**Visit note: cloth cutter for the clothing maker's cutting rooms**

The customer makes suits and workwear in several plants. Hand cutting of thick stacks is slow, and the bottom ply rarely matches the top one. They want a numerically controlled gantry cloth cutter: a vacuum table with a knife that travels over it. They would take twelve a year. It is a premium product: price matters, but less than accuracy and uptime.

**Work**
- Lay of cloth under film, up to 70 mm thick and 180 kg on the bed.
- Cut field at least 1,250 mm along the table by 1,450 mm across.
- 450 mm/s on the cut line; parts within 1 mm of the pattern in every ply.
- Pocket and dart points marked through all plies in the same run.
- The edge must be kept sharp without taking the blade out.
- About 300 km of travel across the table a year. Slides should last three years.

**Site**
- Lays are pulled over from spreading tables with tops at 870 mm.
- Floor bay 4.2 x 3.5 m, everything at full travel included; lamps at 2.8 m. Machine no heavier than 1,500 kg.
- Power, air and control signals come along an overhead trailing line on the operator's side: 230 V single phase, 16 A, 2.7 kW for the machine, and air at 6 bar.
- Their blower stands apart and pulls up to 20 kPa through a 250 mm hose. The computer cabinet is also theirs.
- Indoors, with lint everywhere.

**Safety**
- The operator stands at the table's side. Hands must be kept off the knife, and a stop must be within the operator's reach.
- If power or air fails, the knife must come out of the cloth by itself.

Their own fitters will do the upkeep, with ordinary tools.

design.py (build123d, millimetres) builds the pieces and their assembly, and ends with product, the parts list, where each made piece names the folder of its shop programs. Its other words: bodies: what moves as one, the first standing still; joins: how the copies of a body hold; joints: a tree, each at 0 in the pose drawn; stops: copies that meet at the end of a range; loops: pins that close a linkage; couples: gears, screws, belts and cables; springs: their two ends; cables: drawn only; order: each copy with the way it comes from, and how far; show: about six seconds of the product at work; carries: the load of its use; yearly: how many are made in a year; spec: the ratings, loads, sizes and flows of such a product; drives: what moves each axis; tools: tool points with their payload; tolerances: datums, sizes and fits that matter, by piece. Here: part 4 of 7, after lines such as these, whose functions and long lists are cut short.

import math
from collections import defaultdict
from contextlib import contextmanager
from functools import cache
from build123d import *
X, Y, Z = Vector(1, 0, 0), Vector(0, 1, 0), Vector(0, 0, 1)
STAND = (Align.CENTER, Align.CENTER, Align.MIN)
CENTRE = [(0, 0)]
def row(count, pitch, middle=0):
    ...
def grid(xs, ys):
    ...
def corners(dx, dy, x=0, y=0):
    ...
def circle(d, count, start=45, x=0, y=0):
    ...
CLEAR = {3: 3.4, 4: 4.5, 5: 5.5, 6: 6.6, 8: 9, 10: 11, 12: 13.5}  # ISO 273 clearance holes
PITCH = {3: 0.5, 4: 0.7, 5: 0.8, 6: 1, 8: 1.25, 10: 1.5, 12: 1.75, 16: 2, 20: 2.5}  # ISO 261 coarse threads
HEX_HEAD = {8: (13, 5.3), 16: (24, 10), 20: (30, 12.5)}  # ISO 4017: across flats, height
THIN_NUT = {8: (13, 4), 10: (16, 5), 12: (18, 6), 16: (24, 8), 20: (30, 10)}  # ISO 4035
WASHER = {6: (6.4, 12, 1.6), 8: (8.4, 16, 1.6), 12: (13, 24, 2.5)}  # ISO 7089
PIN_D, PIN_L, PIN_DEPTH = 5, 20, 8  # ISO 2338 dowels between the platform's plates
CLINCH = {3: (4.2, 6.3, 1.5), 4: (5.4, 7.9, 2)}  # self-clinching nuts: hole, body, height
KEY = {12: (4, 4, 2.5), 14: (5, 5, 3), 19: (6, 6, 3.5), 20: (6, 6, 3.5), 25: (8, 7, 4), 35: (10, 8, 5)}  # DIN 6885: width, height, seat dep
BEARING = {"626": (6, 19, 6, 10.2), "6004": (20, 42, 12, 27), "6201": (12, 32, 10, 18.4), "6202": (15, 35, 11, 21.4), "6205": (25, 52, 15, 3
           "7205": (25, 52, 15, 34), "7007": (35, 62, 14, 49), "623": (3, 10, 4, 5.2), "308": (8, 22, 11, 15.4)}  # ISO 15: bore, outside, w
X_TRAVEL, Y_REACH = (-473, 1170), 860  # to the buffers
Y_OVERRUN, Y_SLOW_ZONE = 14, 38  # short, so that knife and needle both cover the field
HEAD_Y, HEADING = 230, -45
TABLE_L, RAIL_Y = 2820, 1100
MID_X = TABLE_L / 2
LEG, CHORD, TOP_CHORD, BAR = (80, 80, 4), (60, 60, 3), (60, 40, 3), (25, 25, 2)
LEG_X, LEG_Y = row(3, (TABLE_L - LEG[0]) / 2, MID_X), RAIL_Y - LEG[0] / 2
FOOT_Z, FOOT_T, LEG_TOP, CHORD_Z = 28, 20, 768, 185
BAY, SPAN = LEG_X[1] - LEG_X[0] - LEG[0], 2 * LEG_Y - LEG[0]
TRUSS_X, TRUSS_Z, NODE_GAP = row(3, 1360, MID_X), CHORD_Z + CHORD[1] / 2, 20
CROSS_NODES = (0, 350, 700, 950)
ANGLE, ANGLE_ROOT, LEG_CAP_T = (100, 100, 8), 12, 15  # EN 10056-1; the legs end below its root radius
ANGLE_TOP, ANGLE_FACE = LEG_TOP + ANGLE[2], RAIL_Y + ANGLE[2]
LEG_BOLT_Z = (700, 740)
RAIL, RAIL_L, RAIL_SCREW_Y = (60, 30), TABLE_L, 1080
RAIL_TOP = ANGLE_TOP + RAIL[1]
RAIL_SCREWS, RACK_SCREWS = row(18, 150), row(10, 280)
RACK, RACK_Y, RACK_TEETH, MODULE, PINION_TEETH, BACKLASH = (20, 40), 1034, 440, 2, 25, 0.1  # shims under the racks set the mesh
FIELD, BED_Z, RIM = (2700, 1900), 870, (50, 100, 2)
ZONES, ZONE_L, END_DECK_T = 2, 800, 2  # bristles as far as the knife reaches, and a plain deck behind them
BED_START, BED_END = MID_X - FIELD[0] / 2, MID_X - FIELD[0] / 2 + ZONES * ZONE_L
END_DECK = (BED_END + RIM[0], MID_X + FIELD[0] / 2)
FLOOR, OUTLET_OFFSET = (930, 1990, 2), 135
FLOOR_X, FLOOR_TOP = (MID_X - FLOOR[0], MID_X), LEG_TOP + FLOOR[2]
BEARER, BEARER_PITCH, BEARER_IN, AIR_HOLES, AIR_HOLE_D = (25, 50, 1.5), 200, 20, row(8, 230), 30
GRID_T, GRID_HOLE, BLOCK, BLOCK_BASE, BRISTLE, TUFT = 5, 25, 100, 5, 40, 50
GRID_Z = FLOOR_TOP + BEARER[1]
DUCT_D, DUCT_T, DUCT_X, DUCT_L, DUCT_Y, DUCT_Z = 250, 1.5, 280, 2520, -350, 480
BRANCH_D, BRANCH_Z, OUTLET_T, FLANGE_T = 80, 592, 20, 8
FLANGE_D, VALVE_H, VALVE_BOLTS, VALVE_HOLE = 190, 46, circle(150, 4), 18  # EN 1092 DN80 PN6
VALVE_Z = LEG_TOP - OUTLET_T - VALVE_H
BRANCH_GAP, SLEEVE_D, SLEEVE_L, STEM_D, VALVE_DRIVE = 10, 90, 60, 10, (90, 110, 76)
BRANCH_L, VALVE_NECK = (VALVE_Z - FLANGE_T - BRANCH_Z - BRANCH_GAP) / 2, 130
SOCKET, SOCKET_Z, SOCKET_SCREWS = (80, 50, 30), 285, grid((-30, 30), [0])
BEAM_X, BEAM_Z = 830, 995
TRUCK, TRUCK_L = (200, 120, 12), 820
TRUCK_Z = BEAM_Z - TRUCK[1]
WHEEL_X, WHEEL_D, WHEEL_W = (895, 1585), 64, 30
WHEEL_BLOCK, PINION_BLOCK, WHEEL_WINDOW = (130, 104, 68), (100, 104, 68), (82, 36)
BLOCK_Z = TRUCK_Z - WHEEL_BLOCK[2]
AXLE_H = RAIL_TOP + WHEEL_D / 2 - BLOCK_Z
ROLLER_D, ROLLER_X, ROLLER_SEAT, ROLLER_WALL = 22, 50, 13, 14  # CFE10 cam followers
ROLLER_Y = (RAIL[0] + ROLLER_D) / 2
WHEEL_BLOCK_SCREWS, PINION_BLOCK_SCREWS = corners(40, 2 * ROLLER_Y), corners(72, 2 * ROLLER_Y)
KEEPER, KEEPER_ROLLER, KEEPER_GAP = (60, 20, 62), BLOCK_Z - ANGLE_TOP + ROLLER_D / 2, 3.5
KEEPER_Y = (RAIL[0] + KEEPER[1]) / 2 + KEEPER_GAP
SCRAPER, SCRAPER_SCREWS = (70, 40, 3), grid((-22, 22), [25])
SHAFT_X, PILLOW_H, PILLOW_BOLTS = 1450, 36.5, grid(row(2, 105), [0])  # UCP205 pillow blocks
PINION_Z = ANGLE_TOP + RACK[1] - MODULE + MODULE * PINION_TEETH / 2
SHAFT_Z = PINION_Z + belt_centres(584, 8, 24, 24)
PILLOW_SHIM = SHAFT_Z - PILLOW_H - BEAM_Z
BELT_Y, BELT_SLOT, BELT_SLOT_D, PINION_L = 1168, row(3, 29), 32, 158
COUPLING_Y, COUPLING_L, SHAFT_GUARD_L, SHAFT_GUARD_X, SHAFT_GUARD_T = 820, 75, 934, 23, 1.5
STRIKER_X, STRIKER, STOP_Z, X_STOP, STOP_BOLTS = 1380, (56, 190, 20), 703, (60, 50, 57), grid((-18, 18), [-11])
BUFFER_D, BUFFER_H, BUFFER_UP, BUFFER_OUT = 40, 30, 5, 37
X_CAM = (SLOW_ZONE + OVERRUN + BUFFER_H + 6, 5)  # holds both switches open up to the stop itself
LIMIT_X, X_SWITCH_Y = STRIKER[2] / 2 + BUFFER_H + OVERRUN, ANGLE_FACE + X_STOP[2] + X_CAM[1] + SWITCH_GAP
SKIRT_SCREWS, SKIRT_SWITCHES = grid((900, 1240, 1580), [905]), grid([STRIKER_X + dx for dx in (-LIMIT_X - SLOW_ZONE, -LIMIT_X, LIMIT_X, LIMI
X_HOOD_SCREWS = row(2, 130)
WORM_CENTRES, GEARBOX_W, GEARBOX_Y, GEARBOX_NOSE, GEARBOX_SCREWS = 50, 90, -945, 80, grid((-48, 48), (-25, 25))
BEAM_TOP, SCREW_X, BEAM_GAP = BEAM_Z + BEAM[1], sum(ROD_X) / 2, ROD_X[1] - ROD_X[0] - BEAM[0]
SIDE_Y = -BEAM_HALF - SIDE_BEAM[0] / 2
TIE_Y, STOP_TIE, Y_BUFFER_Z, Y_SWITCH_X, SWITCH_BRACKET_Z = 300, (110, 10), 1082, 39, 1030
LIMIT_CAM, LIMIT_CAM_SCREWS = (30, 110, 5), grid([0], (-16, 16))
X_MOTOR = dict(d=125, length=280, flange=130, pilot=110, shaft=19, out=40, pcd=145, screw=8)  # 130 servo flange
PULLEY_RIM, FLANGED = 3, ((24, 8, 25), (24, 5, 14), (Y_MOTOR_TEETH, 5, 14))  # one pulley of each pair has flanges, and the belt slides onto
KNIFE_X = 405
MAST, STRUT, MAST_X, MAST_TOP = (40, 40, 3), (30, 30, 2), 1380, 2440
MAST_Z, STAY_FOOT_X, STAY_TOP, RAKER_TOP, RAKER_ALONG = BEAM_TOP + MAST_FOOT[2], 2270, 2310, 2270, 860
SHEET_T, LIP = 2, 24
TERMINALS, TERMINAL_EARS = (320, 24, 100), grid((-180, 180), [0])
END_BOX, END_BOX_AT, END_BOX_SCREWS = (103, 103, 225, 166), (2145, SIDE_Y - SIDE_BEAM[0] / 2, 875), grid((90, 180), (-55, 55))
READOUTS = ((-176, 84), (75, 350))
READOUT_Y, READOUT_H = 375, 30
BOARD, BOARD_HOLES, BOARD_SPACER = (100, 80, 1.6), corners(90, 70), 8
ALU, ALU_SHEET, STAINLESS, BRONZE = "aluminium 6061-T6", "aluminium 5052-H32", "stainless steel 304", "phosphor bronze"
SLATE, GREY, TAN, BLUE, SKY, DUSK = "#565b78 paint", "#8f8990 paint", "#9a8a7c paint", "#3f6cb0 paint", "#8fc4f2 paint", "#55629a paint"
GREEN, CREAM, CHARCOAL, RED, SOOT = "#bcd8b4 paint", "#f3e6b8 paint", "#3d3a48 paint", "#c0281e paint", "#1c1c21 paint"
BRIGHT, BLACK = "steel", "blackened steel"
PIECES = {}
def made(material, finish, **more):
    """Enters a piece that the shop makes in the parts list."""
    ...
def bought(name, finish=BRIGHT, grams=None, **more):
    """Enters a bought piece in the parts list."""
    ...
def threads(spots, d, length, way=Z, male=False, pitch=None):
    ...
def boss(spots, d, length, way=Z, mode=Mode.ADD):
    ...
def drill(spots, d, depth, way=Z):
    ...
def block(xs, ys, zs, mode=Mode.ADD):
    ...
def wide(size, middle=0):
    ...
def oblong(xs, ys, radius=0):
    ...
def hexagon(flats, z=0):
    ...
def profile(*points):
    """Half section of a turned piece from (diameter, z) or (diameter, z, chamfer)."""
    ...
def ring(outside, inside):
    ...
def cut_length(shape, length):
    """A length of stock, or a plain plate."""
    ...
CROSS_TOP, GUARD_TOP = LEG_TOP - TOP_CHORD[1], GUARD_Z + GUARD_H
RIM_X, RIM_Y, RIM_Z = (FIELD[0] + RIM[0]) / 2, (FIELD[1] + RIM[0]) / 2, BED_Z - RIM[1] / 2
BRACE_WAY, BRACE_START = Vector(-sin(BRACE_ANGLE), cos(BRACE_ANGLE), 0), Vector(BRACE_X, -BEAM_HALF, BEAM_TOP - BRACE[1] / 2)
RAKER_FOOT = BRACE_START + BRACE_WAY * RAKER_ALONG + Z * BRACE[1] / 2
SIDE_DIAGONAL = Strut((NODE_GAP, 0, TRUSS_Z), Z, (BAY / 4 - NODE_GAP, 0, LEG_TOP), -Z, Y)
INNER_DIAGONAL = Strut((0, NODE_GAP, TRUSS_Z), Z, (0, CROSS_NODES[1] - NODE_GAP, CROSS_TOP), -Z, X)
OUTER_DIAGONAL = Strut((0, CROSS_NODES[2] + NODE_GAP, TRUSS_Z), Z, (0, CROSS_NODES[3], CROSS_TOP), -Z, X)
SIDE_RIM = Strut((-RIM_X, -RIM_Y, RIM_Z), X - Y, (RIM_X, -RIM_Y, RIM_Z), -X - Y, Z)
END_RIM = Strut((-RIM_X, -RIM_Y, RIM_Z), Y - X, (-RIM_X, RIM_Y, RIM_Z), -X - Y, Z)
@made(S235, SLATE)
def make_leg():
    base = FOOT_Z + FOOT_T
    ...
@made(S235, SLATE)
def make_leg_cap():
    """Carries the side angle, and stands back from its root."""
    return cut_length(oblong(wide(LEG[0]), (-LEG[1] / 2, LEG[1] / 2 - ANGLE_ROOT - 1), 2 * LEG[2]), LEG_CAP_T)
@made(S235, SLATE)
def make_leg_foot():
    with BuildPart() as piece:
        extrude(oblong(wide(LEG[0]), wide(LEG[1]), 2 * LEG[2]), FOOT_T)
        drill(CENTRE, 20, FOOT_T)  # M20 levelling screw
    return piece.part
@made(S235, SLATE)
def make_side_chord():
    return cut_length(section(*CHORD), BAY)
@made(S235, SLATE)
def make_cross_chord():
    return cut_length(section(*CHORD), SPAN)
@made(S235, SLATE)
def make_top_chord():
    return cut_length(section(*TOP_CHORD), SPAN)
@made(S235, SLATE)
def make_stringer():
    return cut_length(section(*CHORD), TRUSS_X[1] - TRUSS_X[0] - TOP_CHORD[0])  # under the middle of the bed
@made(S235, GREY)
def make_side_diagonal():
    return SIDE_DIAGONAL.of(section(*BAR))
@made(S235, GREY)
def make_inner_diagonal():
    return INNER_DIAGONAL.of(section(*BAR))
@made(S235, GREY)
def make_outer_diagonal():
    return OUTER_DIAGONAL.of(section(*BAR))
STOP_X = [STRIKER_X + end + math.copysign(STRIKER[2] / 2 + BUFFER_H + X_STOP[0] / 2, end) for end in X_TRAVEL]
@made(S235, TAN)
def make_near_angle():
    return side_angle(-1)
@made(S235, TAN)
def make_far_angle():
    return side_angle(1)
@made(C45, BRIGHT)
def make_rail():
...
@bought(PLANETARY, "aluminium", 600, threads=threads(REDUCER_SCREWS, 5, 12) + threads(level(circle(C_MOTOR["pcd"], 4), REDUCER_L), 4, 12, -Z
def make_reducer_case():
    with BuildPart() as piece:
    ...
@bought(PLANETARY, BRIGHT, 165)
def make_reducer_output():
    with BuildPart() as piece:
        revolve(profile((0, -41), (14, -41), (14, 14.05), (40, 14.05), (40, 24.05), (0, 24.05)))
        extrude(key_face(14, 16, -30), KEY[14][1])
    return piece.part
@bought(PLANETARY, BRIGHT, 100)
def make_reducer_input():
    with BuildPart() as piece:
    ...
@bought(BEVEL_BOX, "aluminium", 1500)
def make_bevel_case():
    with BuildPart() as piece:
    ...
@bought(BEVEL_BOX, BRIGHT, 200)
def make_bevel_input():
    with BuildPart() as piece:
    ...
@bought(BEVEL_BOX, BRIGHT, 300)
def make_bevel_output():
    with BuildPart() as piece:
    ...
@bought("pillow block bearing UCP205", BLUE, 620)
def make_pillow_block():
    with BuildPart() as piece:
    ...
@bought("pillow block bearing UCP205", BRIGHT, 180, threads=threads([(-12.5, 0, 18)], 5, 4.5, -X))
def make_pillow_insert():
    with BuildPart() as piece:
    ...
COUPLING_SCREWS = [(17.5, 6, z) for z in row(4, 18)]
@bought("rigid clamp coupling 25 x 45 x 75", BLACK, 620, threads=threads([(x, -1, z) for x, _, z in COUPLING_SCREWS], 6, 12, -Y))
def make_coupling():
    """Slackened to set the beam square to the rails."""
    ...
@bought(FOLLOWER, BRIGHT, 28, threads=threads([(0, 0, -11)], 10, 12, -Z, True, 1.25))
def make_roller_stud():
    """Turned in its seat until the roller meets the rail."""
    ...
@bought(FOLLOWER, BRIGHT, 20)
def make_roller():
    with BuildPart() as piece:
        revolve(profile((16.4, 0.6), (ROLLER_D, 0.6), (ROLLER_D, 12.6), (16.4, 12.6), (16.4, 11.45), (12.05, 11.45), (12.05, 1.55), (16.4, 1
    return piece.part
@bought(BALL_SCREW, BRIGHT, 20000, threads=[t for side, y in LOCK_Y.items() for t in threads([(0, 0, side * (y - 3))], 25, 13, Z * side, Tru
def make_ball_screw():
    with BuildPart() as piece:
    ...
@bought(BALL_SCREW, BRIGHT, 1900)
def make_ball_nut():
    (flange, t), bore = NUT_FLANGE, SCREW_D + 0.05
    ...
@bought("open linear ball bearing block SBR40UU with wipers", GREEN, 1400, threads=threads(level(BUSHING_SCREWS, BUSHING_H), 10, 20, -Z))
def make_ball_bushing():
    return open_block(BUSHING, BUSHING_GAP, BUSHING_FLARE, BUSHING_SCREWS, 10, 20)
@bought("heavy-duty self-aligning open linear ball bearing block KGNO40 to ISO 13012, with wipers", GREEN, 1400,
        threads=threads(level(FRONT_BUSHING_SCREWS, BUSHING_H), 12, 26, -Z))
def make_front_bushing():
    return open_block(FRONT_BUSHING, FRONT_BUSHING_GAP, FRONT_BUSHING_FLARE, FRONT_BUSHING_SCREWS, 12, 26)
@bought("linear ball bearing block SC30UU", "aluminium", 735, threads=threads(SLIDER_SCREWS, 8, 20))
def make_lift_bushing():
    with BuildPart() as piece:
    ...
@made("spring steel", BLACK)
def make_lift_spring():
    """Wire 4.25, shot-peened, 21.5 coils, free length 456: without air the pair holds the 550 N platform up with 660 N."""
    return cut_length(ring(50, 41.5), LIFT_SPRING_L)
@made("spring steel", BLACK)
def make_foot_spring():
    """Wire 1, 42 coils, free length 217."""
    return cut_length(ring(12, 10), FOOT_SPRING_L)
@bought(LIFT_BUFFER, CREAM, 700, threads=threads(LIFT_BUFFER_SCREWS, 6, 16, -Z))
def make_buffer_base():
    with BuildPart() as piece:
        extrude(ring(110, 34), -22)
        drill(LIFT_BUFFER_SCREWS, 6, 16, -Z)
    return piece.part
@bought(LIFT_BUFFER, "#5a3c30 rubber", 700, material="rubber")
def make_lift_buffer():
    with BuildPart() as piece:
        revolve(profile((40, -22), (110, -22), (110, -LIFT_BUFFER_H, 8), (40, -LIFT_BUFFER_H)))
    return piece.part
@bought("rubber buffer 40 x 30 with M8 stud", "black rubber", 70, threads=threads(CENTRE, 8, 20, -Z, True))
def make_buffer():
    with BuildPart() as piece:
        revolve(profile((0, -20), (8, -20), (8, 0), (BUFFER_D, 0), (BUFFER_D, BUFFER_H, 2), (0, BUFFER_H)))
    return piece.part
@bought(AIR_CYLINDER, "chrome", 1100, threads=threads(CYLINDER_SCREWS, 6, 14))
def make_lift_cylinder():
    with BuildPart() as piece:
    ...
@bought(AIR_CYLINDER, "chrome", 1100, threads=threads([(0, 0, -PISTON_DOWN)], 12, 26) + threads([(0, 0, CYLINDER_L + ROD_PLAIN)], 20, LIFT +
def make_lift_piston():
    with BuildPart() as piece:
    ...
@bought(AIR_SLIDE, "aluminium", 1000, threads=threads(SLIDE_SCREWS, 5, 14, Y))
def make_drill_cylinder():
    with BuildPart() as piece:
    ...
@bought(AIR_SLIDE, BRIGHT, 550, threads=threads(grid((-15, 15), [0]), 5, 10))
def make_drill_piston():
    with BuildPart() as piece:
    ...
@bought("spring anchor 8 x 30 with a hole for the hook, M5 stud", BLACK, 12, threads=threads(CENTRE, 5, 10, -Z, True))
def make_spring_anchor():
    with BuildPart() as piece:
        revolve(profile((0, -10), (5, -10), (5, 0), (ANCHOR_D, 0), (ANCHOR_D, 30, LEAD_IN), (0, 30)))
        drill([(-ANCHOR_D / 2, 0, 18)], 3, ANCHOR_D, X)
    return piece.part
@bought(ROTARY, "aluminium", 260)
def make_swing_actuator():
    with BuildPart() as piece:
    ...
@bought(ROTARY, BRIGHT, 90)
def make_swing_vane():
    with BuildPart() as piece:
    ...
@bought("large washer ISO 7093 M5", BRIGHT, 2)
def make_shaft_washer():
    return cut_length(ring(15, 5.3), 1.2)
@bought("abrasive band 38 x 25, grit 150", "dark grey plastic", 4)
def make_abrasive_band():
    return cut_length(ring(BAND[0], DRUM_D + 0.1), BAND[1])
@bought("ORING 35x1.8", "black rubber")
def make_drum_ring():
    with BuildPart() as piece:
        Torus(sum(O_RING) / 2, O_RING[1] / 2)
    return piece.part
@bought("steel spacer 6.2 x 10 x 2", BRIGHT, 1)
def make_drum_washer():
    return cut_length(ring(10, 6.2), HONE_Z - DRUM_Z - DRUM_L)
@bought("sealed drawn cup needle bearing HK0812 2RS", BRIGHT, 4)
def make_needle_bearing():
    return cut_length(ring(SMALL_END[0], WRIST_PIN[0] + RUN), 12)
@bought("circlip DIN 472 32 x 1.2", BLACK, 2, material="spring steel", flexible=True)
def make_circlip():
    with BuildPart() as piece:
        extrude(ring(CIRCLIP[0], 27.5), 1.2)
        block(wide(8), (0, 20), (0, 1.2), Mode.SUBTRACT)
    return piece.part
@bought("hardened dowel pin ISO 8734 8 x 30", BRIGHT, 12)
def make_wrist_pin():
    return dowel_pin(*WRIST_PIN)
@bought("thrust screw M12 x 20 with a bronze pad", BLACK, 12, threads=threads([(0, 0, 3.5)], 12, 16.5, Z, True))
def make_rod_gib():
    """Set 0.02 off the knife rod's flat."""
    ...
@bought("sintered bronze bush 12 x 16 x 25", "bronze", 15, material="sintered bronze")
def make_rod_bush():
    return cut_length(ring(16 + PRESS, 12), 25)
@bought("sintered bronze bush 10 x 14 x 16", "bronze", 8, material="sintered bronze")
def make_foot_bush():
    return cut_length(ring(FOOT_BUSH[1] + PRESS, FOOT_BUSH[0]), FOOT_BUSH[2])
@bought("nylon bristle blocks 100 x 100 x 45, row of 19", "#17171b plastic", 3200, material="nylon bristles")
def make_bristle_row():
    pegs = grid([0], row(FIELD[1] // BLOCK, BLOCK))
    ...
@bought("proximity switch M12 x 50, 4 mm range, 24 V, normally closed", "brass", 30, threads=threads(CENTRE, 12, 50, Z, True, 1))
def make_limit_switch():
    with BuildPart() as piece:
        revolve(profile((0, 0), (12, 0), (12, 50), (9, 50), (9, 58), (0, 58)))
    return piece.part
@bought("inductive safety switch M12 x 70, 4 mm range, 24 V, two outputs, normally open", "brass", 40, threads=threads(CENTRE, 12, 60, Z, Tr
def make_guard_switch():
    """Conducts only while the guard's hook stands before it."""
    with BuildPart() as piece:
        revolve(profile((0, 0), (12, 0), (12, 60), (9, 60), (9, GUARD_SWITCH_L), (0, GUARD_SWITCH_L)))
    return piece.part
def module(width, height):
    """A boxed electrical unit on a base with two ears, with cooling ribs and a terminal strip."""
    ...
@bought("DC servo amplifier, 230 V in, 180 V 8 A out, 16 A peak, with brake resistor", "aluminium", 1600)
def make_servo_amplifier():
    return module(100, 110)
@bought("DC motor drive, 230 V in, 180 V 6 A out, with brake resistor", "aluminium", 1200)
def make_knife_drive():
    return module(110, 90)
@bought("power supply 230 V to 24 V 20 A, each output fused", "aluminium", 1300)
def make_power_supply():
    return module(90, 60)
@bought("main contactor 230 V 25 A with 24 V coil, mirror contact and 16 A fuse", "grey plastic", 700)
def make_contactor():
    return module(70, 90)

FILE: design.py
@bought("safety relay 24 V, two dual-channel inputs, monitored manual reset, 8 A contacts: two instant, two delayed 1 s", "#e8c020 plastic", 400)
def make_safety_relay():
    return module(45, 110)


@bought("dynamic brake unit: 24 V contactor with two 180 V 25 A changeover poles and two 10 ohm 100 W resistors", "aluminium", 900)
def make_brake_unit():
    return module(60, 100)


@bought("flanged power and signal connector 230 V 25 A, keyed", "aluminium", 90)
def make_inlet():
    with BuildPart() as piece:
        extrude(oblong(wide(42), wide(42), 4), 4)
        boss([(0, 0, -14)], 29, 32)
        drill(corners(32, 32), CLEAR[3], 4)
    return piece.part


@bought("terminal strip 12-way 24 V", "grey plastic", 90)
def make_terminal_strip():
    with BuildPart() as piece:
        Box(130, 24, 4, align=STAND)
        Box(94, 24, 30, align=STAND)
        drill([(along, 0) for _, along in END_BOX_SCREWS[:2]], CLEAR[6], 4)
    return piece.part


@bought("raised terminal rail, 60 keyed plug-in ways, 500 V 25 A", "grey plastic", 700)
def make_terminal_rail():
    with BuildPart() as piece:
        Box(TERMINALS[0] + 70, TERMINALS[1], 4, align=STAND)
        Box(*TERMINALS, align=STAND)
        drill(TERMINAL_EARS, CLEAR[6], 4)
    return piece.part


@bought("STUD M5x10")
def make_earth_stud():
    with BuildPart() as piece:
        boss(CENTRE, 5, 10)
    return piece.part


LUG_T, LUG_END = 0.8, (18, 0, 3)


@bought("serrated ring terminal M5 for 2.5 mm2", "brass", 1, material="copper")
def make_earth_lug():
    with BuildPart() as piece:
        extrude(ring(10, 5.3), LUG_T)
        block((4, 12), wide(4), (0, LUG_T))
        boss([LUG_END], 5.5, 10, -X)
    return piece.part


def board():
    with BuildPart() as piece:
        extrude(oblong(wide(BOARD[0]), wide(BOARD[1])), BOARD[2])
        drill(BOARD_HOLES, 3.2, BOARD[2])
    return piece.part


@made("FR4", "green plastic")
def make_relay_board():
    return board()


@made("FR4", "green plastic")
def make_feedback_board():
    return board()


@bought("STANDOFF M3x10")
def make_standoff():
    return cut_length(ring(CLINCH[3][0], 3), SHEET_T + BOARD_SPACER)


GAUGE_PORT = (-12, 58, 10)


@bought("valve island, three 5/2 spring-return solenoid valves 24 V 2 W, with meter-out flow controls", "aluminium", 700, threads=threads([GAUGE_PORT], 10, 10, -Y, pitch=1))
def make_valve_island():
    with BuildPart() as piece:
        Box(56, 116, 20, align=STAND)
        with GridLocations(0, 28, 1, 3):
            Box(50, 24, 58, align=STAND)
        drill(grid([10], row(2, 100)), CLEAR[5], 20)
        drill([GAUGE_PORT], 10, 10, -Y)
    return piece.part


@bought("air pressure switch M10 x 1, 24 V, closes above 5.5 bar", "brass", 40, threads=threads(CENTRE, 10, 8, -Z, True, 1))
def make_pressure_switch():
    with BuildPart() as piece:
        revolve(profile((0, -8), (10, -8), (10, 6), (18, 6), (18, 36, 1), (0, 36)))
        extrude(hexagon(14), 6)
    return piece.part


@bought("wick oiler with five outlets, 0.15 l", GREEN, 350)
def make_oiler():
    with BuildPart() as piece:
        extrude(oblong(wide(90), wide(60), 8), 50)
        boss([(0, 0, 50)], 22, 8)
        drill(grid(row(2, 60), [0]), CLEAR[5], 50)
    return piece.part


STATION = "emergency stop station, two latching red mushroom buttons, twist to release, 24 V, two positive-break contacts each"


@bought(STATION, "#a9a6bd paint", 600, threads=threads(grid(row(2, 70), [0]), 6, 14))
def make_stop_station():
    with BuildPart() as piece:
        Box(110, 76, 145, align=STAND)
        fillet(piece.edges().group_by(Axis.Z)[-1] + piece.edges().filter_by(Axis.Z), 6)
        drill(grid(row(2, 70), [0]), 6, 14)
        drill([(-55, 0, z) for z in (58, 105)], 22, 20, X)
    return piece.part


@bought(STATION, "#c0281e plastic", 25)
def make_stop_button():
    with BuildPart() as piece:
        revolve(profile((0, -20), (22, -20), (22, 6), (40, 6), (40, 16, 5), (0, 16)))
    return piece.part


@bought("die-cast jog and origin switch box 180 x 105 x 75", GREEN, 1100, threads=threads(grid(row(2, 120), [0]), 6, 14))
def make_jog_box():
    with BuildPart() as piece:
        Box(180, 105, 75, align=STAND)
        chamfer(piece.edges().group_by(Axis.Z)[-1].sort_by(Axis.Y)[-1], 18)
        drill(grid(row(2, 120), [0]), 6, 14)
    return piece.part


def air_unit():
    revolve(profile((0, 0), (54, 0), (54, -45), (44, -45), (44, -118, 10), (10, -118), (10, -130), (0, -130)))
    drill(CENTRE, 6, 14, -Z)


REGULATOR = "air filter regulator G1/4 with shut-off knob"


@bought("air lubricator G1/4", "#7d7468 paint", 300, threads=threads(CENTRE, 6, 14, -Z))
def make_air_lubricator():
    with BuildPart() as piece:
        air_unit()
    return piece.part


@bought(REGULATOR, "#8d8388 paint", 380, threads=threads(CENTRE, 6, 14, -Z))
def make_air_regulator():
    with BuildPart() as piece:
        air_unit()
        boss([(0, 0, -25)], 12, 40, -Y)
    return piece.part


@bought(REGULATOR, "#c0281e plastic", 20)
def make_air_knob():
    with BuildPart() as piece:
        revolve(profile((12, 0), (38, 0), (38, 22, 4), (0, 22), (0, 10), (12, 10)))
    return piece.part


def readout(length):
    with BuildPart() as piece:
        extrude(oblong(wide(length), wide(READOUT_H + 4), 2), 4)
        block(wide(length - 26), wide(READOUT_H - 6), (-50, 0))
        drill(grid(row(2, length - 10), [0]), CLEAR[3], 4)
    return piece.part


@bought("numeric readout, 3 digits, 24 V", "#38201e plastic", 90)
def make_block_readout():
    return readout(READOUTS[0][1])


@bought("numeric readout, 14 digits, 24 V", "#5a2a24 plastic", 380)
def make_position_readout():
    return readout(READOUTS[1][1])


@bought("potentiometer 10k, 24 mm, bush M10 x 0.75", BRIGHT, 20, threads=threads(CENTRE, 10, 9, Z, True, 0.75))
def make_potentiometer():
    with BuildPart() as piece:
        revolve(profile((0, -14), (24, -14), (24, 0), (10, 0), (10, 9), (6, 9), (6, 22), (0, 22)))
    return piece.part


@bought("push-on control knob 34 mm", "black plastic", 12, material="ABS")
def make_knob():
    with BuildPart() as piece:
        revolve(profile((21, 4), (36, 4), (36, 8), (27, 10), (25, 26, 2), (0, 26), (0, 22), (5.99, 22), (5.99, 10), (21, 10)))
    return piece.part


def push_button():
    with BuildPart() as piece:
        revolve(profile((0, -28), (16, -28), (16, 0), (34, 0), (34, 6), (28, 6), (28, 16, 3), (0, 16)))
    return piece.part


@bought("red push button 16 mm, 24 V", "#d0522e plastic", 20, threads=threads(CENTRE, 16, 20, -Z, True, 1))
def make_red_button():
    return push_button()


@bought("yellow lit push button 16 mm, 24 V", "#f0c838 plastic", 20, threads=threads(CENTRE, 16, 20, -Z, True, 1))
def make_yellow_button():
    return push_button()


@bought("toggle switch 24 V 6 A, bush M12 x 1", "chrome", 25, threads=threads(CENTRE, 12, 11, Z, True, 1))
def make_toggle():
    with BuildPart() as piece:
        block(wide(16), wide(28), (-20, 0))
        revolve(profile((0, 0), (12, 0), (12, 11), (4, 11), (6, 28, 1.5), (0, 28)))
    return piece.part


ZONE_VALVE = "wafer butterfly valve DN80 PN6 with rubber liner, 25 N m air actuator and 24 V pilot valve"


@bought(ZONE_VALVE, GREY, 3400)
def make_zone_valve():
    """Its liner seals on both flanges."""
    (width, length, height), middle = VALVE_DRIVE, VALVE_H / 2
    with BuildPart() as piece:
        extrude(ring(128, BRANCH_D - 4), VALVE_H)
        boss(VALVE_BOLTS, 32, VALVE_H)
        boss([(0, -60, middle)], 26, VALVE_NECK - 60, -Y)
        block(wide(width), (-VALVE_NECK - length, -VALVE_NECK), wide(height, middle))
        drill([(0, 55, middle)], STEM_D + 0.05, 55 + VALVE_NECK, -Y)
        drill(VALVE_BOLTS, VALVE_HOLE, VALVE_H)
    return piece.part


@bought(ZONE_VALVE, "stainless steel", 250)
def make_valve_disc():
    with BuildPart() as piece:
        Cylinder((BRANCH_D - 4.2) / 2, 4)
        boss([(0, 54.9, 0)], STEM_D, 54.8 + VALVE_NECK, -Y)
    return piece.part


@bought("flexible rubber pipe coupling 80 x 60", "black rubber", 100, material="rubber")
def make_branch_sleeve():
    """Lets the flange drop clear of the valve, and lets its bolts draw it tight."""
    with BuildPart() as piece:
        extrude(ring(SLEEVE_D, BRANCH_D), SLEEVE_L / 2, both=True)
    return piece.part


@bought("worm-drive hose clip DIN 3017 80-100", "zinc steel", 30)
def make_hose_clip():
    with BuildPart() as piece:
        extrude(ring(SLEEVE_D + 1.6, SLEEVE_D), 6, both=True)
        block(wide(24), (-SLEEVE_D / 2 - 11, -SLEEVE_D / 2), wide(12))
    return piece.part


@bought("keyed wall socket for 24 V and air, two outlets", "aluminium", 220)
def make_valve_socket():
    with BuildPart() as piece:
        Box(*SOCKET, align=STAND)
        boss([(0, 0, SOCKET[2])], 29, 16)
        drill(SOCKET_SCREWS, CLEAR[5], SOCKET[2])
    return piece.part


@bought("ISO2338 10x24")
def make_dowel():
    return dowel_pin(10, 24)


# ======== Putting it together: each copy's place, body and joins, in the order of assembly
PLACES, BODIES, JOINS, JOINTS, COUPLES, ORDER = defaultdict(list), defaultdict(list), [], [], [], []
BENCHES = [ORDER]
FLIP, HALF_TURN = Rot(180, 0, 0), Rot(0, 0, 180)
HEAD = Pos(KNIFE_X, HEAD_Y, 0)
STANDARD = {"Cap screw": "ISO4762", "Sunk screw": "ISO10642", "Set screw": "ISO4026", "Button screw": "ISO7380", "Hex bolt": "ISO4017",
            "Nut": "ISO4032", "Thin nut": "ISO4035"}


def at(x, y, z, up=Z, along=None):
    """A place with its z toward `up` and its x toward `along`."""
    return Plane((x, y, z), along if along is not None else Y if abs(up.X) > 0.9 else X, up).location


def axis(place, which="z_dir"):
    return getattr(Plane(place), which)


def rise(z):
    return Pos(0, 0, z)


def copy(piece, place, body):
    PLACES[piece].append(place)
    BODIES[body].append(f"{piece}-{len(PLACES[piece])}")
    return BODIES[body][-1]


def step(copies, way):
    """`way` is the move, or the list of moves, that takes the copies from their place."""
    moves = {"path": [list(move) for move in way]} if isinstance(way, list) else {"from": list(way.normalized()), "travel": round(way.length, 1)}
    BENCHES[-1].append({"put": copies, **moves})
    return copies


def join(name, **joins):
    for kind, others in joins.items():
        JOINS.extend([name, other, kind] for other in ([others] if isinstance(others, str) else others))
    return name


def put(piece, place, body, way=100, **joins):
    """A number for `way` is a move along the place's own z."""
    name = copy(piece, place, body)
    step([name], axis(place) * way if isinstance(way, (int, float)) else way)
    return join(name, **joins)


def unit(way, *parts):
    return step([copy(*part) for part in parts], way)


@contextmanager
def group(name, way):
    BENCHES.append([])
    yield
    steps = BENCHES.pop()
    BENCHES[-1].append({"group": name, "steps": steps})
    step([f"@{name}"], way)

def screws(d, length, place, spots, body, kind="Cap screw", travel=None, then=()):
    # Every thread on the head, and every set screw, takes threadlocker; no join says so
    name, way = f"{kind} M{d}x{length}", axis(place) * (travel or length + 5)
    PIECES[name] = {"bought": f"{STANDARD[kind]} M{d}x{length}"}
    return step([copy(name, place * Pos(*spot), body) for spot in spots], [way, *then] if then else way)


def nuts(d, pitch, place, spots, body, travel=30, kind="Thin nut", then=()):
    size = f"M{d}" if pitch == PITCH[d] else f"M{d}x{pitch}"
    PIECES[f"{kind} {size}"] = {"bought": f"{STANDARD[kind]} {size}"}
    step([copy(f"{kind} {size}", place * Pos(*spot), body) for spot in spots], [axis(place) * travel, *then])


def washers(d, place, spots, body, travel=30):
    """Gives the place of the face that the screws or nuts bear on."""
    PIECES[f"Washer M{d}"] = {"bought": f"ISO7089 M{d}"}
    step([copy(f"Washer M{d}", place * Pos(*spot), body) for spot in spots], axis(place) * travel)
    return place * rise(WASHER[d][2])


def fit_pin(d, length, place, body, into):
    PIECES[f"Pin {d}x{length}"] = {"bought": f"ISO2338 {d}x{length}"}
    return put(f"Pin {d}x{length}", place, body, length + 15, press=into)


def pin_cheeks(face, spots):
    """Dowels through a plate into the cheeks' edges, which lie on the face; m6 in H7, drawn at the nominal size."""
    for spot in spots:
        place = face * Pos(*spot, -PIN_DEPTH)
        fit_pin(PIN_D, PIN_L, place, "platform", f"Cheek-{1 + (place.position.Y > HEAD_Y)}")


def rivet_nuts(d, grip, place, spots, body, tube):
    name = f"Rivet nut M{d} grip {grip}"
    PIECES[name] = {"bought": f"steel rivet nut M{d}, thin head, grip {grip}", "finish": "zinc steel", "material": "cold-heading steel C10C", "set": True,
                    "threads": threads([(0, 0, -grip - 2)], d, d + 1, -Z)}
    for each in step([copy(name, place * Pos(*spot), body) for spot in spots], axis(place) * 30):
        join(each, stake=tube)


def clinch(piece, place, spots, body, sheet, then=()):
    """Pressed into a sheet from the side that the place's z points to."""
    for each in step([copy(piece, place * Pos(*spot), body) for spot in spots], [axis(place) * 15, *then]):
        join(each, press=sheet)


def clinch_nuts(d, *where):
    PIECES[f"Clinch nut M{d}"] = {"bought": f"CLINCH M{d}"}
    clinch(f"Clinch nut M{d}", *where)


def fit_locknut(d, place, body):
    size, _, height, pitch = LOCKNUT[d]
    PIECES[f"Locknut M{d}"] = {"bought": f"self-locking bearing locknut {size} M{d}x{pitch}", "finish": BRIGHT, "threads": threads(CENTRE, d, height, pitch=pitch)}
    put(f"Locknut M{d}", place, body, 80)


def fit_key(shaft, length, place, body):
    name = f"Key {KEY[shaft][0]}x{length}"
    PIECES[name] = {"bought": f"parallel key DIN 6885 A {KEY[shaft][0]} x {KEY[shaft][1]} x {length}", "finish": BRIGHT}
    return put(name, place, body, axis(place, "x_dir") * 20)


def fit_bearing(size, place, inner_body, outer_body, housing=(), travel=60):
    """The bearing comes in along its place's z and is pressed into the housing, if one is named; gives its inner ring."""
    kind = {"3": "double-row angular contact", "6": "deep groove", "7": "angular contact"}[size[0]]
    name = f"BEARING {size}" if size in ("623", "6205") else f"sealed {kind} ball bearing {size.replace('308', '30/8')} 2RS"
    for part in ("Inner", "Outer"):
        PIECES[f"{part} ring {size}"] = {"bought": name, "finish": BRIGHT}
    way = travel if isinstance(travel, Vector) else axis(place) * travel
    inner, outer = unit(way, (f"Inner ring {size}", place, inner_body), (f"Outer ring {size}", place, outer_body))
    join(outer, press=housing)
    return inner


def set_on(shaft, place, body, d=5, length=8):
    """A set screw that bears on a shaft from its place's -x."""
    screws(d, length, place * at(-shaft / 2 - length, 0, 0, -X), CENTRE, body, "Set screw", 45)


def fit_pulley(teeth, pitch, bore, place, body, way=40, screw_length=8):
    name, kind = f"Pulley {teeth}T{pitch} bore {bore}", "flanged" if (teeth, pitch, bore) in FLANGED else "plain"
    PIECES[name] = {"bought": f"{kind} toothed pulley HTD {teeth}-{pitch}M, keyed bore {bore}", "finish": "aluminium", "material": ALU,
                    "threads": threads([(-bore / 2, 0, 0)], 5, (pulley_d(teeth, pitch) - bore) / 2, -X)}
    wheel = put(name, place, body, way)
    set_on(bore, place, body, length=screw_length)
    return wheel


def fit_belt(piece, place, body, follows, drive, between):
    name = copy(piece, place, body)
    BENCHES[-1].append({"put": [name], "in_place": "wound"})  # endless: laid slack round the flanged pulley, slid onto the plain one, then tensioned
    COUPLES.append({"follows": follows, "drive": drive, "between": between, "belt": name})


def hinge(name, on, place, moves=None, **more):
    JOINTS.append({"name": name, "type": "hinge", "on": on, "moves": moves or name, "at": list(place.position), "axis": list(axis(place)), **more})


def slide(name, on, moves, place, travel, **more):
    JOINTS.append({"name": name, "type": "slide", "on": on, "moves": moves, "at": list(place.position), "axis": list(axis(place)), "range": list(travel), **more})


def fit_motor(name, sizes, place, body, turning, screw_length=None, way=None):
    unit(way or axis(place) * (sizes["out"] + 10), (f"{name} stator", place, body), (f"{name} rotor", place, turning))
    if screw_length:
        screws(sizes["screw"], screw_length, place * rise(8), circle(sizes["pcd"], 4), body)


VALVE_SOCKET = at(MID_X - 3, DUCT_Y, SOCKET_Z, -X, -Y)


def build_table():
    legs = {}
    for x, truss in zip(LEG_X, TRUSS_X):
        for side in (-1, 1):
            legs[x, side] = put("Leg", at(x, side * LEG_Y, FOOT_Z + FOOT_T, Z, X * side), "table", Y * side * 100)
            put("Leg foot", at(x, side * LEG_Y, FOOT_Z), "table", Y * side * 100, weld=legs[x, side])
            put("Leg cap", at(x, side * LEG_Y, LEG_TOP - LEG_CAP_T, Z, X * side), "table", weld=legs[x, side])
            rivet_nuts(8, LEG[2], at(x, side * RAIL_Y, 0, Y * side, Z), grid(LEG_BOLT_Z, [0]), "table", legs[x, side])
            if x > LEG_X[0]:
                put("Side chord", at(x - LEG[0] / 2, side * LEG_Y, CHORD_Z, -X), "table", Y * side * 100, weld=[legs[x - BAY - LEG[0], side], legs[x, side]])
        pair = [legs[x, -1], legs[x, 1]]
        chords = [put(piece, at(truss, SPAN / 2, z, -Y), "table", X * 100, weld=pair) for piece, z in (("Cross chord", CHORD_Z), ("Top chord", CROSS_TOP + TOP_CHORD[1] / 2))]
        if x > LEG_X[0]:
            put("Stringer", at(truss - TOP_CHORD[0] / 2, 0, LEG_TOP - CHORD[1] / 2, -X), "table", Z * 100, weld=[chords[1], f"Top chord-{LEG_X.index(x)}"])
        for half in (Pos(truss, 0, 0), Pos(truss, 0, 0) * HALF_TURN):
            put("Inner diagonal", half * INNER_DIAGONAL.place, "table", X * 100, weld=chords)
            put("Inner diagonal", half * Pos(0, CROSS_NODES[2], 0) * HALF_TURN * INNER_DIAGONAL.place, "table", X * 100, weld=chords)
            put("Outer diagonal", half * OUTER_DIAGONAL.place, "table", X * 100, weld=chords)
    for k, (side, piece) in enumerate(((-1, "Near angle"), (1, "Far angle"))):
        angle = put(piece, at(MID_X, side * ANGLE_FACE, ANGLE_TOP, X * side, Y * -side), "table", Z * 150)
        screws(8, 25, at(0, side * ANGLE_FACE, 0, Y * side), grid(LEG_X, [-side * z for z in LEG_BOLT_Z]), "table", "Hex bolt")
        for bay, x in enumerate(LEG_X[:2]):
            for node, turn in ((0, 0), (2, 180), (2, 0), (4, 180)):
                put("Side diagonal", Pos(x + LEG[0] / 2 + node * BAY / 4, side * LEG_Y, 0) * Rot(0, 0, turn) * SIDE_DIAGONAL.place, "table", Y * -side * 100,
                    weld=[angle, f"Side chord-{2 * bay + k + 1}"])
    for k, spot in enumerate(grid(LEG_X, (-LEG_Y, LEG_Y)), 1):
        with group(f"levelling screw {k}", -Z * 55):
            screws(20, 50, at(*spot, HEX_HEAD[20][1], -Z), CENTRE, "table", "Hex bolt")
            nuts(20, PITCH[20], at(*spot, FOOT_Z - THIN_NUT[20][1]), CENTRE, "table", 50)

    cradles = [put("Duct cradle", at(x - 3, DUCT_Y, DUCT_Z, X), "table", weld=f"Cross chord-{k}") for k, x in enumerate(TRUSS_X[1:], 2)]
    with group("duct", X * 2800):
        duct = put("Duct", at(DUCT_X, DUCT_Y, DUCT_Z, X), "table", weld=cradles)
        put("Duct cap", at(DUCT_X + DUCT_L, DUCT_Y, DUCT_Z, X), "table", weld=duct)
    outlets = [at(x + OUTLET_OFFSET, DUCT_Y, 0) for x in FLOOR_X]
    for outlet in outlets:
        put("Branch", outlet * rise(BRANCH_Z), "table", weld=duct)
    floors = []
    for k, (x, outlet) in enumerate(zip(FLOOR_X, outlets), 1):
        with group(f"floor {k}", Z * 100):
            floors.append(put("Plenum floor", at(x, 0, LEG_TOP), "table", weld=[f"Top chord-{k}", *floors[-1:]]))
            put("Outlet flange", outlet * rise(LEG_TOP - OUTLET_T), "table", -50, weld=floors[-1])
    packer = put("Rim packer", at(TRUSS_X[2], 0, LEG_TOP), "table", weld="Top chord-3")
    ends = (Pos(MID_X, 0, 0), Pos(MID_X, 0, 0) * HALF_TURN)
    rims = [put("Side rim", end * SIDE_RIM.place, "table", Z * 150, weld=floors + [packer]) for end in ends]
    for end, floor in zip(ends, (floors[0], packer)):
        put("End rim", end * END_RIM.place, "table", Z * 150, weld=rims + [floor])
    put("Cross rim", at(BED_END + RIM[0] / 2, FIELD[1] / 2, RIM_Z, -Y), "table", Z * 150, weld=[*rims, floors[-1]])
    for along in range(0, ZONES * ZONE_L + 1, BEARER_PITCH):
        x = min(max(BED_START + along, BED_START + BEARER_IN), BED_END - BEARER_IN)
        floor = floors[x > FLOOR_X[0] + FLOOR[0] / 2]
        put("Zone divider" if along == ZONE_L else "Bearer", at(x, FIELD[1] / 2, FLOOR_TOP + BEARER[1] / 2, -Y), "table", Z * 150, weld=[*rims, floor])
    under, middle = BED_Z - END_DECK_T, sum(END_DECK) / 2
    bearers = [put("Deck bearer", at(x, FIELD[1] / 2, under - BEARER[1] / 2, -Y), "table", Z * 150, weld=rims) for x in row(4, 300, middle)]
    put("End deck", at(middle, 0, under), "table", weld=bearers)
    for k, outlet in enumerate(outlets, 1):
        with group(f"branch {k}", [Z * (SLEEVE_L / 2), -Y * 300]):
            stub = put("Branch", outlet * rise(BRANCH_Z + BRANCH_L + BRANCH_GAP), "table")
            put("Branch flange", outlet * rise(VALVE_Z - FLANGE_T), "table", weld=stub)
            joint = outlet * rise(BRANCH_Z + BRANCH_L + BRANCH_GAP / 2)
            sleeve = put("Branch sleeve", joint, "table", -50, press=[stub, f"Branch-{k}"])
            for z in row(2, SLEEVE_L - 22)[::-1]:
                put("Hose clip", joint * rise(z), "table", -70, clamp=sleeve)
        disc = outlet * rise(VALVE_Z + VALVE_H / 2)
        unit(-Y * 200, ("Zone valve", outlet * rise(VALVE_Z), "table"), ("Valve disc", disc, f"zone {k}"))
        hinge(f"zone {k}", "table", disc * at(0, 0, 0, Y), range=[0, 90])
        for bolts, aside in ((VALVE_BOLTS[2:], [Y * 10, X * 170]), (VALVE_BOLTS[:2], [])):
            screws(16, 70, outlet * rise(VALVE_Z - FLANGE_T) * FLIP, bolts, "table", "Hex bolt", then=[*aside, -Y * 300, -Z * 200])
    put("Valve socket", VALVE_SOCKET, "table")
    screws(5, 35, VALVE_SOCKET * rise(SOCKET[2]), SOCKET_SCREWS, "table")
    for side in (-1, 1):
        put("Rail", at(MID_X, side * RAIL_Y, ANGLE_TOP + RAIL[1] / 2, X * side, Y * side), "table", Z * 100)
        screws(8, 20, at(MID_X, side * RAIL_SCREW_Y, LEG_TOP, -Z), grid(RAIL_SCREWS, [0]), "table", travel=150, then=[Y * side * 200])
        put("Rack", at(MID_X, side * RACK_Y, ANGLE_TOP + RACK[1] / 2, X), "table", Z * 100)
        screws(6, 20, at(MID_X, side * RACK_Y, LEG_TOP, -Z), grid(RACK_SCREWS, [0]), "table", travel=150, then=[Y * side * 200])
    for zone, x in enumerate(row(ZONES, ZONE_L, (BED_START + BED_END) / 2)):
        plate = put("Support grid", at(x, 0, GRID_Z), "table", rests=[f"Bearer-{4 * zone + k}" for k in (1, 2, 3, 4)])
        for strip in step([copy("Bristle row", at(place, 0, GRID_Z + GRID_T), "table") for place in row(ZONE_L // BLOCK, BLOCK, x)], Z * 100):
            join(strip, rests=plate)  # pegs locate them, and the vacuum holds them down


def fit_roller(place, rail):
    name = f"roller {len(PLACES['Roller']) + 1}"
    _, roller = unit(axis(place) * 30, ("Roller stud", place, "gantry"), ("Roller", place, name))
    nuts(10, 1.25, place * rise(-ROLLER_WALL) * FLIP, CENTRE, "gantry", 60, "Nut")
    hinge(name, "gantry", place * rise(6.6))
    COUPLES.append({"follows": name, "drive": "x", "between": [roller, rail], "friction": True})


def build_truck(side, word):
    number, out = (3 + side) // 2, Y * side
    rail, y, pair = f"Rail-{number}", side * RAIL_Y, [(dx, 0) for dx, dy in WHEEL_BLOCK_SCREWS if dy > 0]
    with group(f"{word} truck", Z * 300):
        body = put(f"{word.capitalize()} truck", at(BEAM_X, y, TRUCK_Z + TRUCK[1] / 2, X), "gantry")
        for x, way in ((BEAM_X, -X), (BEAM_X + TRUCK_L, X)):
            put("Truck cap", at(x, y, TRUCK_Z + TRUCK[1] / 2, way), "gantry", weld=body)
        put("Striker", at(STRIKER_X - STRIKER[2] / 2, side * (RAIL_Y + 62), TRUCK_Z, X), "gantry", -Z * 50, weld=body)
        if side < 0:
            put("Gearbox plate", at(SHAFT_X, GEARBOX_Y - GEARBOX_W / 2, SHAFT_Z, -Y), "gantry", Y * 50, weld=body)
        for x, end in zip(WHEEL_X, (-1, 1)):
            base, name = at(x, y, BLOCK_Z, Z, X * end), f"wheel {len(PLACES['Wheel']) + 1}"
            hub = base * at(0, 0, AXLE_H, Y)
            with group(f"{name} block", -Z * 100):
                put("Wheel block", base, "gantry")
                with group(name, -Z * 100):
                    wheel = put("Wheel", hub * rise(-WHEEL_W / 2), name)
                    put("Wheel spacer", hub * rise(BEARING["6202"][2] - WHEEL_W / 2), "gantry", 40)
                    for face in (hub, hub * FLIP):
                        fit_bearing("6202", face * rise(WHEEL_W / 2 - BEARING["6202"][2]), "gantry", name, wheel)
                for face in (hub, hub * FLIP):
                    put("Axle spacer", face * rise(WHEEL_W / 2), "gantry", -Z * 60)
                put("Axle", hub * rise(-WHEEL_BLOCK[1] / 2), "gantry", 120)
                screws(5, 8, base * Pos(0, 35, AXLE_H + 15.5), CENTRE, "gantry", "Set screw", 40)
                face = base * at(WHEEL_BLOCK[0] / 2, 0, RAIL_TOP - BLOCK_Z, X)
                put("Scraper", face, "gantry")
                screws(5, 10, face * rise(SCRAPER[2]), SCRAPER_SCREWS, "gantry")
                for dy in (-ROLLER_Y, ROLLER_Y) if side < 0 else ():
                    fit_roller(base * at(ROLLER_X, dy, 0, -Z), rail)
            hinge(name, "gantry", hub)
            COUPLES.append({"follows": name, "drive": "x", "between": [wheel, rail], "friction": True})
            screws(8, 80, at(x, y - side * ROLLER_Y, BLOCK_Z, -Z), pair, "gantry")
        housing, name = put("Pinion block", at(SHAFT_X, y, BLOCK_Z), "gantry", -50), f"{word} pinion"
        screws(8, 80, at(SHAFT_X, y, BLOCK_Z, -Z), PINION_BLOCK_SCREWS, "gantry")
        rings = [fit_bearing("6004", at(SHAFT_X, y, PINION_Z, way) * rise(PINION_BLOCK[1] / 2 - BEARING["6004"][2]), name, "gantry", housing) for way in (Y, -Y)]
        rolled = math.degrees((SHAFT_X - MID_X - math.pi * MODULE / 2) / (MODULE * PINION_TEETH / 2)) % (360 / PINION_TEETH)
        shaft = at(SHAFT_X, 0, PINION_Z, out, -Z) * Rot(0, 0, side * rolled + 12 * 360 / PINION_TEETH)
        pinion = put("Pinion", shaft * rise(PINION_Y), name, -180, press=rings)
        put("Pinion spacer", shaft * rise(RAIL_Y + PINION_BLOCK[1] / 2), name, 50)
        fit_key(20, 18, shaft * rise(BELT_Y), name)
    for x in WHEEL_X:
        with group(f"keeper {len(PLACES['Keeper']) + 1}", out * 150):
            put("Keeper", at(x, y + side * KEEPER_Y, BLOCK_Z - KEEPER[2], Z, X * side), "gantry")
            fit_roller(at(x, y + side * (KEEPER_Y - KEEPER[1] / 2), BLOCK_Z - KEEPER_ROLLER, -out), rail)
        screws(8, 140, at(x, y + side * ROLLER_Y, BLOCK_Z - KEEPER[2], -Z), pair, "gantry")
    hinge(name, "gantry", at(SHAFT_X, side * RACK_Y, PINION_Z, Y))
    if side < 0:
        COUPLES.append({"follows": name, "drive": "x", "ratio": math.degrees(2 / (MODULE * PINION_TEETH)), "between": [pinion, f"Rack-{number}"]})
    for x, way in zip(STOP_X, (X, -X)):
        stop = at(x, side * ANGLE_FACE, STOP_Z, out, X * -side)
        put("End stop", stop, "table")
        if side < 0:
            put("X limit cam", stop * rise(X_STOP[2] + X_CAM[1] / 2) * Rot(0, 180 * (way.X < 0), 0) * rise(-X_CAM[1] / 2), "table", out * 100)
            screws(8, 70, stop * rise(X_STOP[2] + X_CAM[1]), STOP_BOLTS, "table")
        else:
            screws(8, 65, stop * rise(X_STOP[2]), STOP_BOLTS, "table")
        put("Buffer", at(x, side * (ANGLE_FACE + BUFFER_OUT), STOP_Z + BUFFER_UP, way) * rise(X_STOP[0] / 2), "table", 30)
    return shaft * rise(BELT_Y), name


def fit_hood(drive, width, place):
    with group(f"{drive} hood {len(PLACES[f'{drive} belt hood']) + 1}", Z * 220):
        hood = put(f"{drive} belt hood", place, "gantry")
        put(f"{drive} hood side", place * rise(width / 2), "gantry", weld=hood)
        put(f"{drive} hood back", place * rise(-width / 2 - SHEET_T), "gantry", -100, weld=hood)


def fit_switch(sensing, wall, t, then=()):
    """Two nuts hold it in a plate t thick, whose near face lies `wall` behind the sensing face."""
    with group(f"switch {len(PLACES['Limit switch']) + 1}", [axis(sensing) * 100, *then]):
        put("Limit switch", sensing, "gantry")
        nuts(12, 1, sensing * rise(wall + t), CENTRE, "gantry")
    nuts(12, 1, sensing * rise(wall) * FLIP, CENTRE, "gantry", wall + 2)


def build_x_drive(pinions):
    """With the shims out, each lower pulley is pushed into its hanging belt; the shims then raise the shaft."""
    shaft, case, upper = at(SHAFT_X, 0, SHAFT_Z, Y, -Z), at(SHAFT_X, GEARBOX_Y, SHAFT_Z, -Y), {}
    motor = at(SHAFT_X + GEARBOX_NOSE, GEARBOX_Y, SHAFT_Z + WORM_CENTRES, X)
    with group("cross shaft", Z * 200):
        middle = put("Cross shaft", shaft, "cross shaft")
        for side in (-1, 1):
            end = at(SHAFT_X, 0, SHAFT_Z, Y * side, -Z)
            coupling = put("Coupling", end * rise(COUPLING_Y), "cross shaft", clamp=middle)
            join(coupling, clamp=put("Stub shaft", end * rise(COUPLING_Y), "cross shaft"))
            screws(6, 16, end * at(0, COUPLING_SCREWS[0][1], COUPLING_Y, Y), [(x, z) for x, _, z in COUPLING_SCREWS], "cross shaft")
            if side < 0:
                fit_key(25, 20, shaft * rise(GEARBOX_Y), "cross shaft")
                unit(-Y * 320, ("Worm case", case, "gantry"), ("Worm wheel", shaft * rise(GEARBOX_Y), "cross shaft"), ("Worm", motor, "x rotor"))
            unit(Y * side * 130, ("Pillow block", at(SHAFT_X, side * RAIL_Y, SHAFT_Z, -Y), "gantry"), ("Pillow insert", end * rise(RAIL_Y), "cross shaft"))
            set_on(25, end * rise(RAIL_Y + 18), "cross shaft")
            fit_key(25, 20, end * rise(BELT_Y), "cross shaft")
            upper[side] = fit_pulley(24, 8, 25, end * rise(BELT_Y), "cross shaft")
    hinge("cross shaft", "gantry", shaft * rise(-RAIL_Y))
    hinge("x rotor", "gantry", motor)
    fit_belt("X belt", at(SHAFT_X, -BELT_Y, PINION_Z, Y, Z), "gantry", "cross shaft", "master pinion", [upper[-1], "Pulley 24T8 bore 20-1"])
    fit_belt("X belt", at(SHAFT_X, BELT_Y, PINION_Z, Y, Z), "gantry", "far pinion", "cross shaft", ["Pulley 24T8 bore 20-2", upper[1]])
    for side, (place, body) in pinions.items():
        with group(f"{body} pulley", Y * side * 50):
            fit_pulley(24, 8, 20, place, body)
        for dx, _ in PILLOW_BOLTS:
            put("Pillow shims", at(SHAFT_X + dx, side * RAIL_Y, BEAM_Z, Z, X * dx), "gantry", [X * dx * 2, Z * 200])
    screws(8, 110, case * FLIP * rise(GEARBOX_W / 2), GEARBOX_SCREWS, "gantry")
    nuts(8, PITCH[8], washers(8, case * rise(GEARBOX_W / 2 + 10), GEARBOX_SCREWS, "gantry", 15), GEARBOX_SCREWS, "gantry", 15, "Nut")
    fit_motor("X", X_MOTOR, motor, "gantry", "x rotor", 20)
    COUPLES.append({"follows": "x rotor", "drive": "cross shaft", "ratio": 15, "between": ["Worm-1", "Worm wheel-1"], "unit": True})
    for side in (-1, 1):
        screws(12, 35, at(SHAFT_X, side * RAIL_Y, BEAM_Z + PILLOW_SHIM + 15), PILLOW_BOLTS, "gantry")
        fit_hood("X", X_HOOD_W, at(SHAFT_X, side * BELT_Y, BEAM_Z, Y * side, X * -side))
        screws(5, 10, at(SHAFT_X, side * BELT_Y, BEAM_Z + SHEET_T), grid(X_HOOD_SCREWS, [0]), "gantry")
        face = side * (RAIL_Y + TRUCK[0] / 2 + 3)
        with group(f"skirt {len(PLACES['Truck skirt']) + 1}", Y * side * 100):
            put("Truck skirt", at(STRIKER_X, max(face, face - 3 * side), TRUCK_Z, -Y), "gantry")
            for x, z in SKIRT_SWITCHES if side < 0 else ():
                fit_switch(at(x, -X_SWITCH_Y, z, -Y), -face - 3 - X_SWITCH_Y, 3)
        screws(5, 10, at(0, face, 0, Y * side), [(x, -side * z) for x, z in SKIRT_SCREWS], "gantry")


MAST_FEET = [at(MAST_X, SIDE_Y, BEAM_TOP), at(STAY_FOOT_X, SIDE_Y, BEAM_TOP), at(*RAKER_FOOT, Z, BRACE_WAY)]
Y_SWITCHES = {side: [(SCREW_X + Y_SWITCH_X, side * (Y_REACH + LIMIT_CAM[1] / 2 - Y_OVERRUN - early)) for early in (0, Y_SLOW_ZONE)] for side in (-1, 1)}
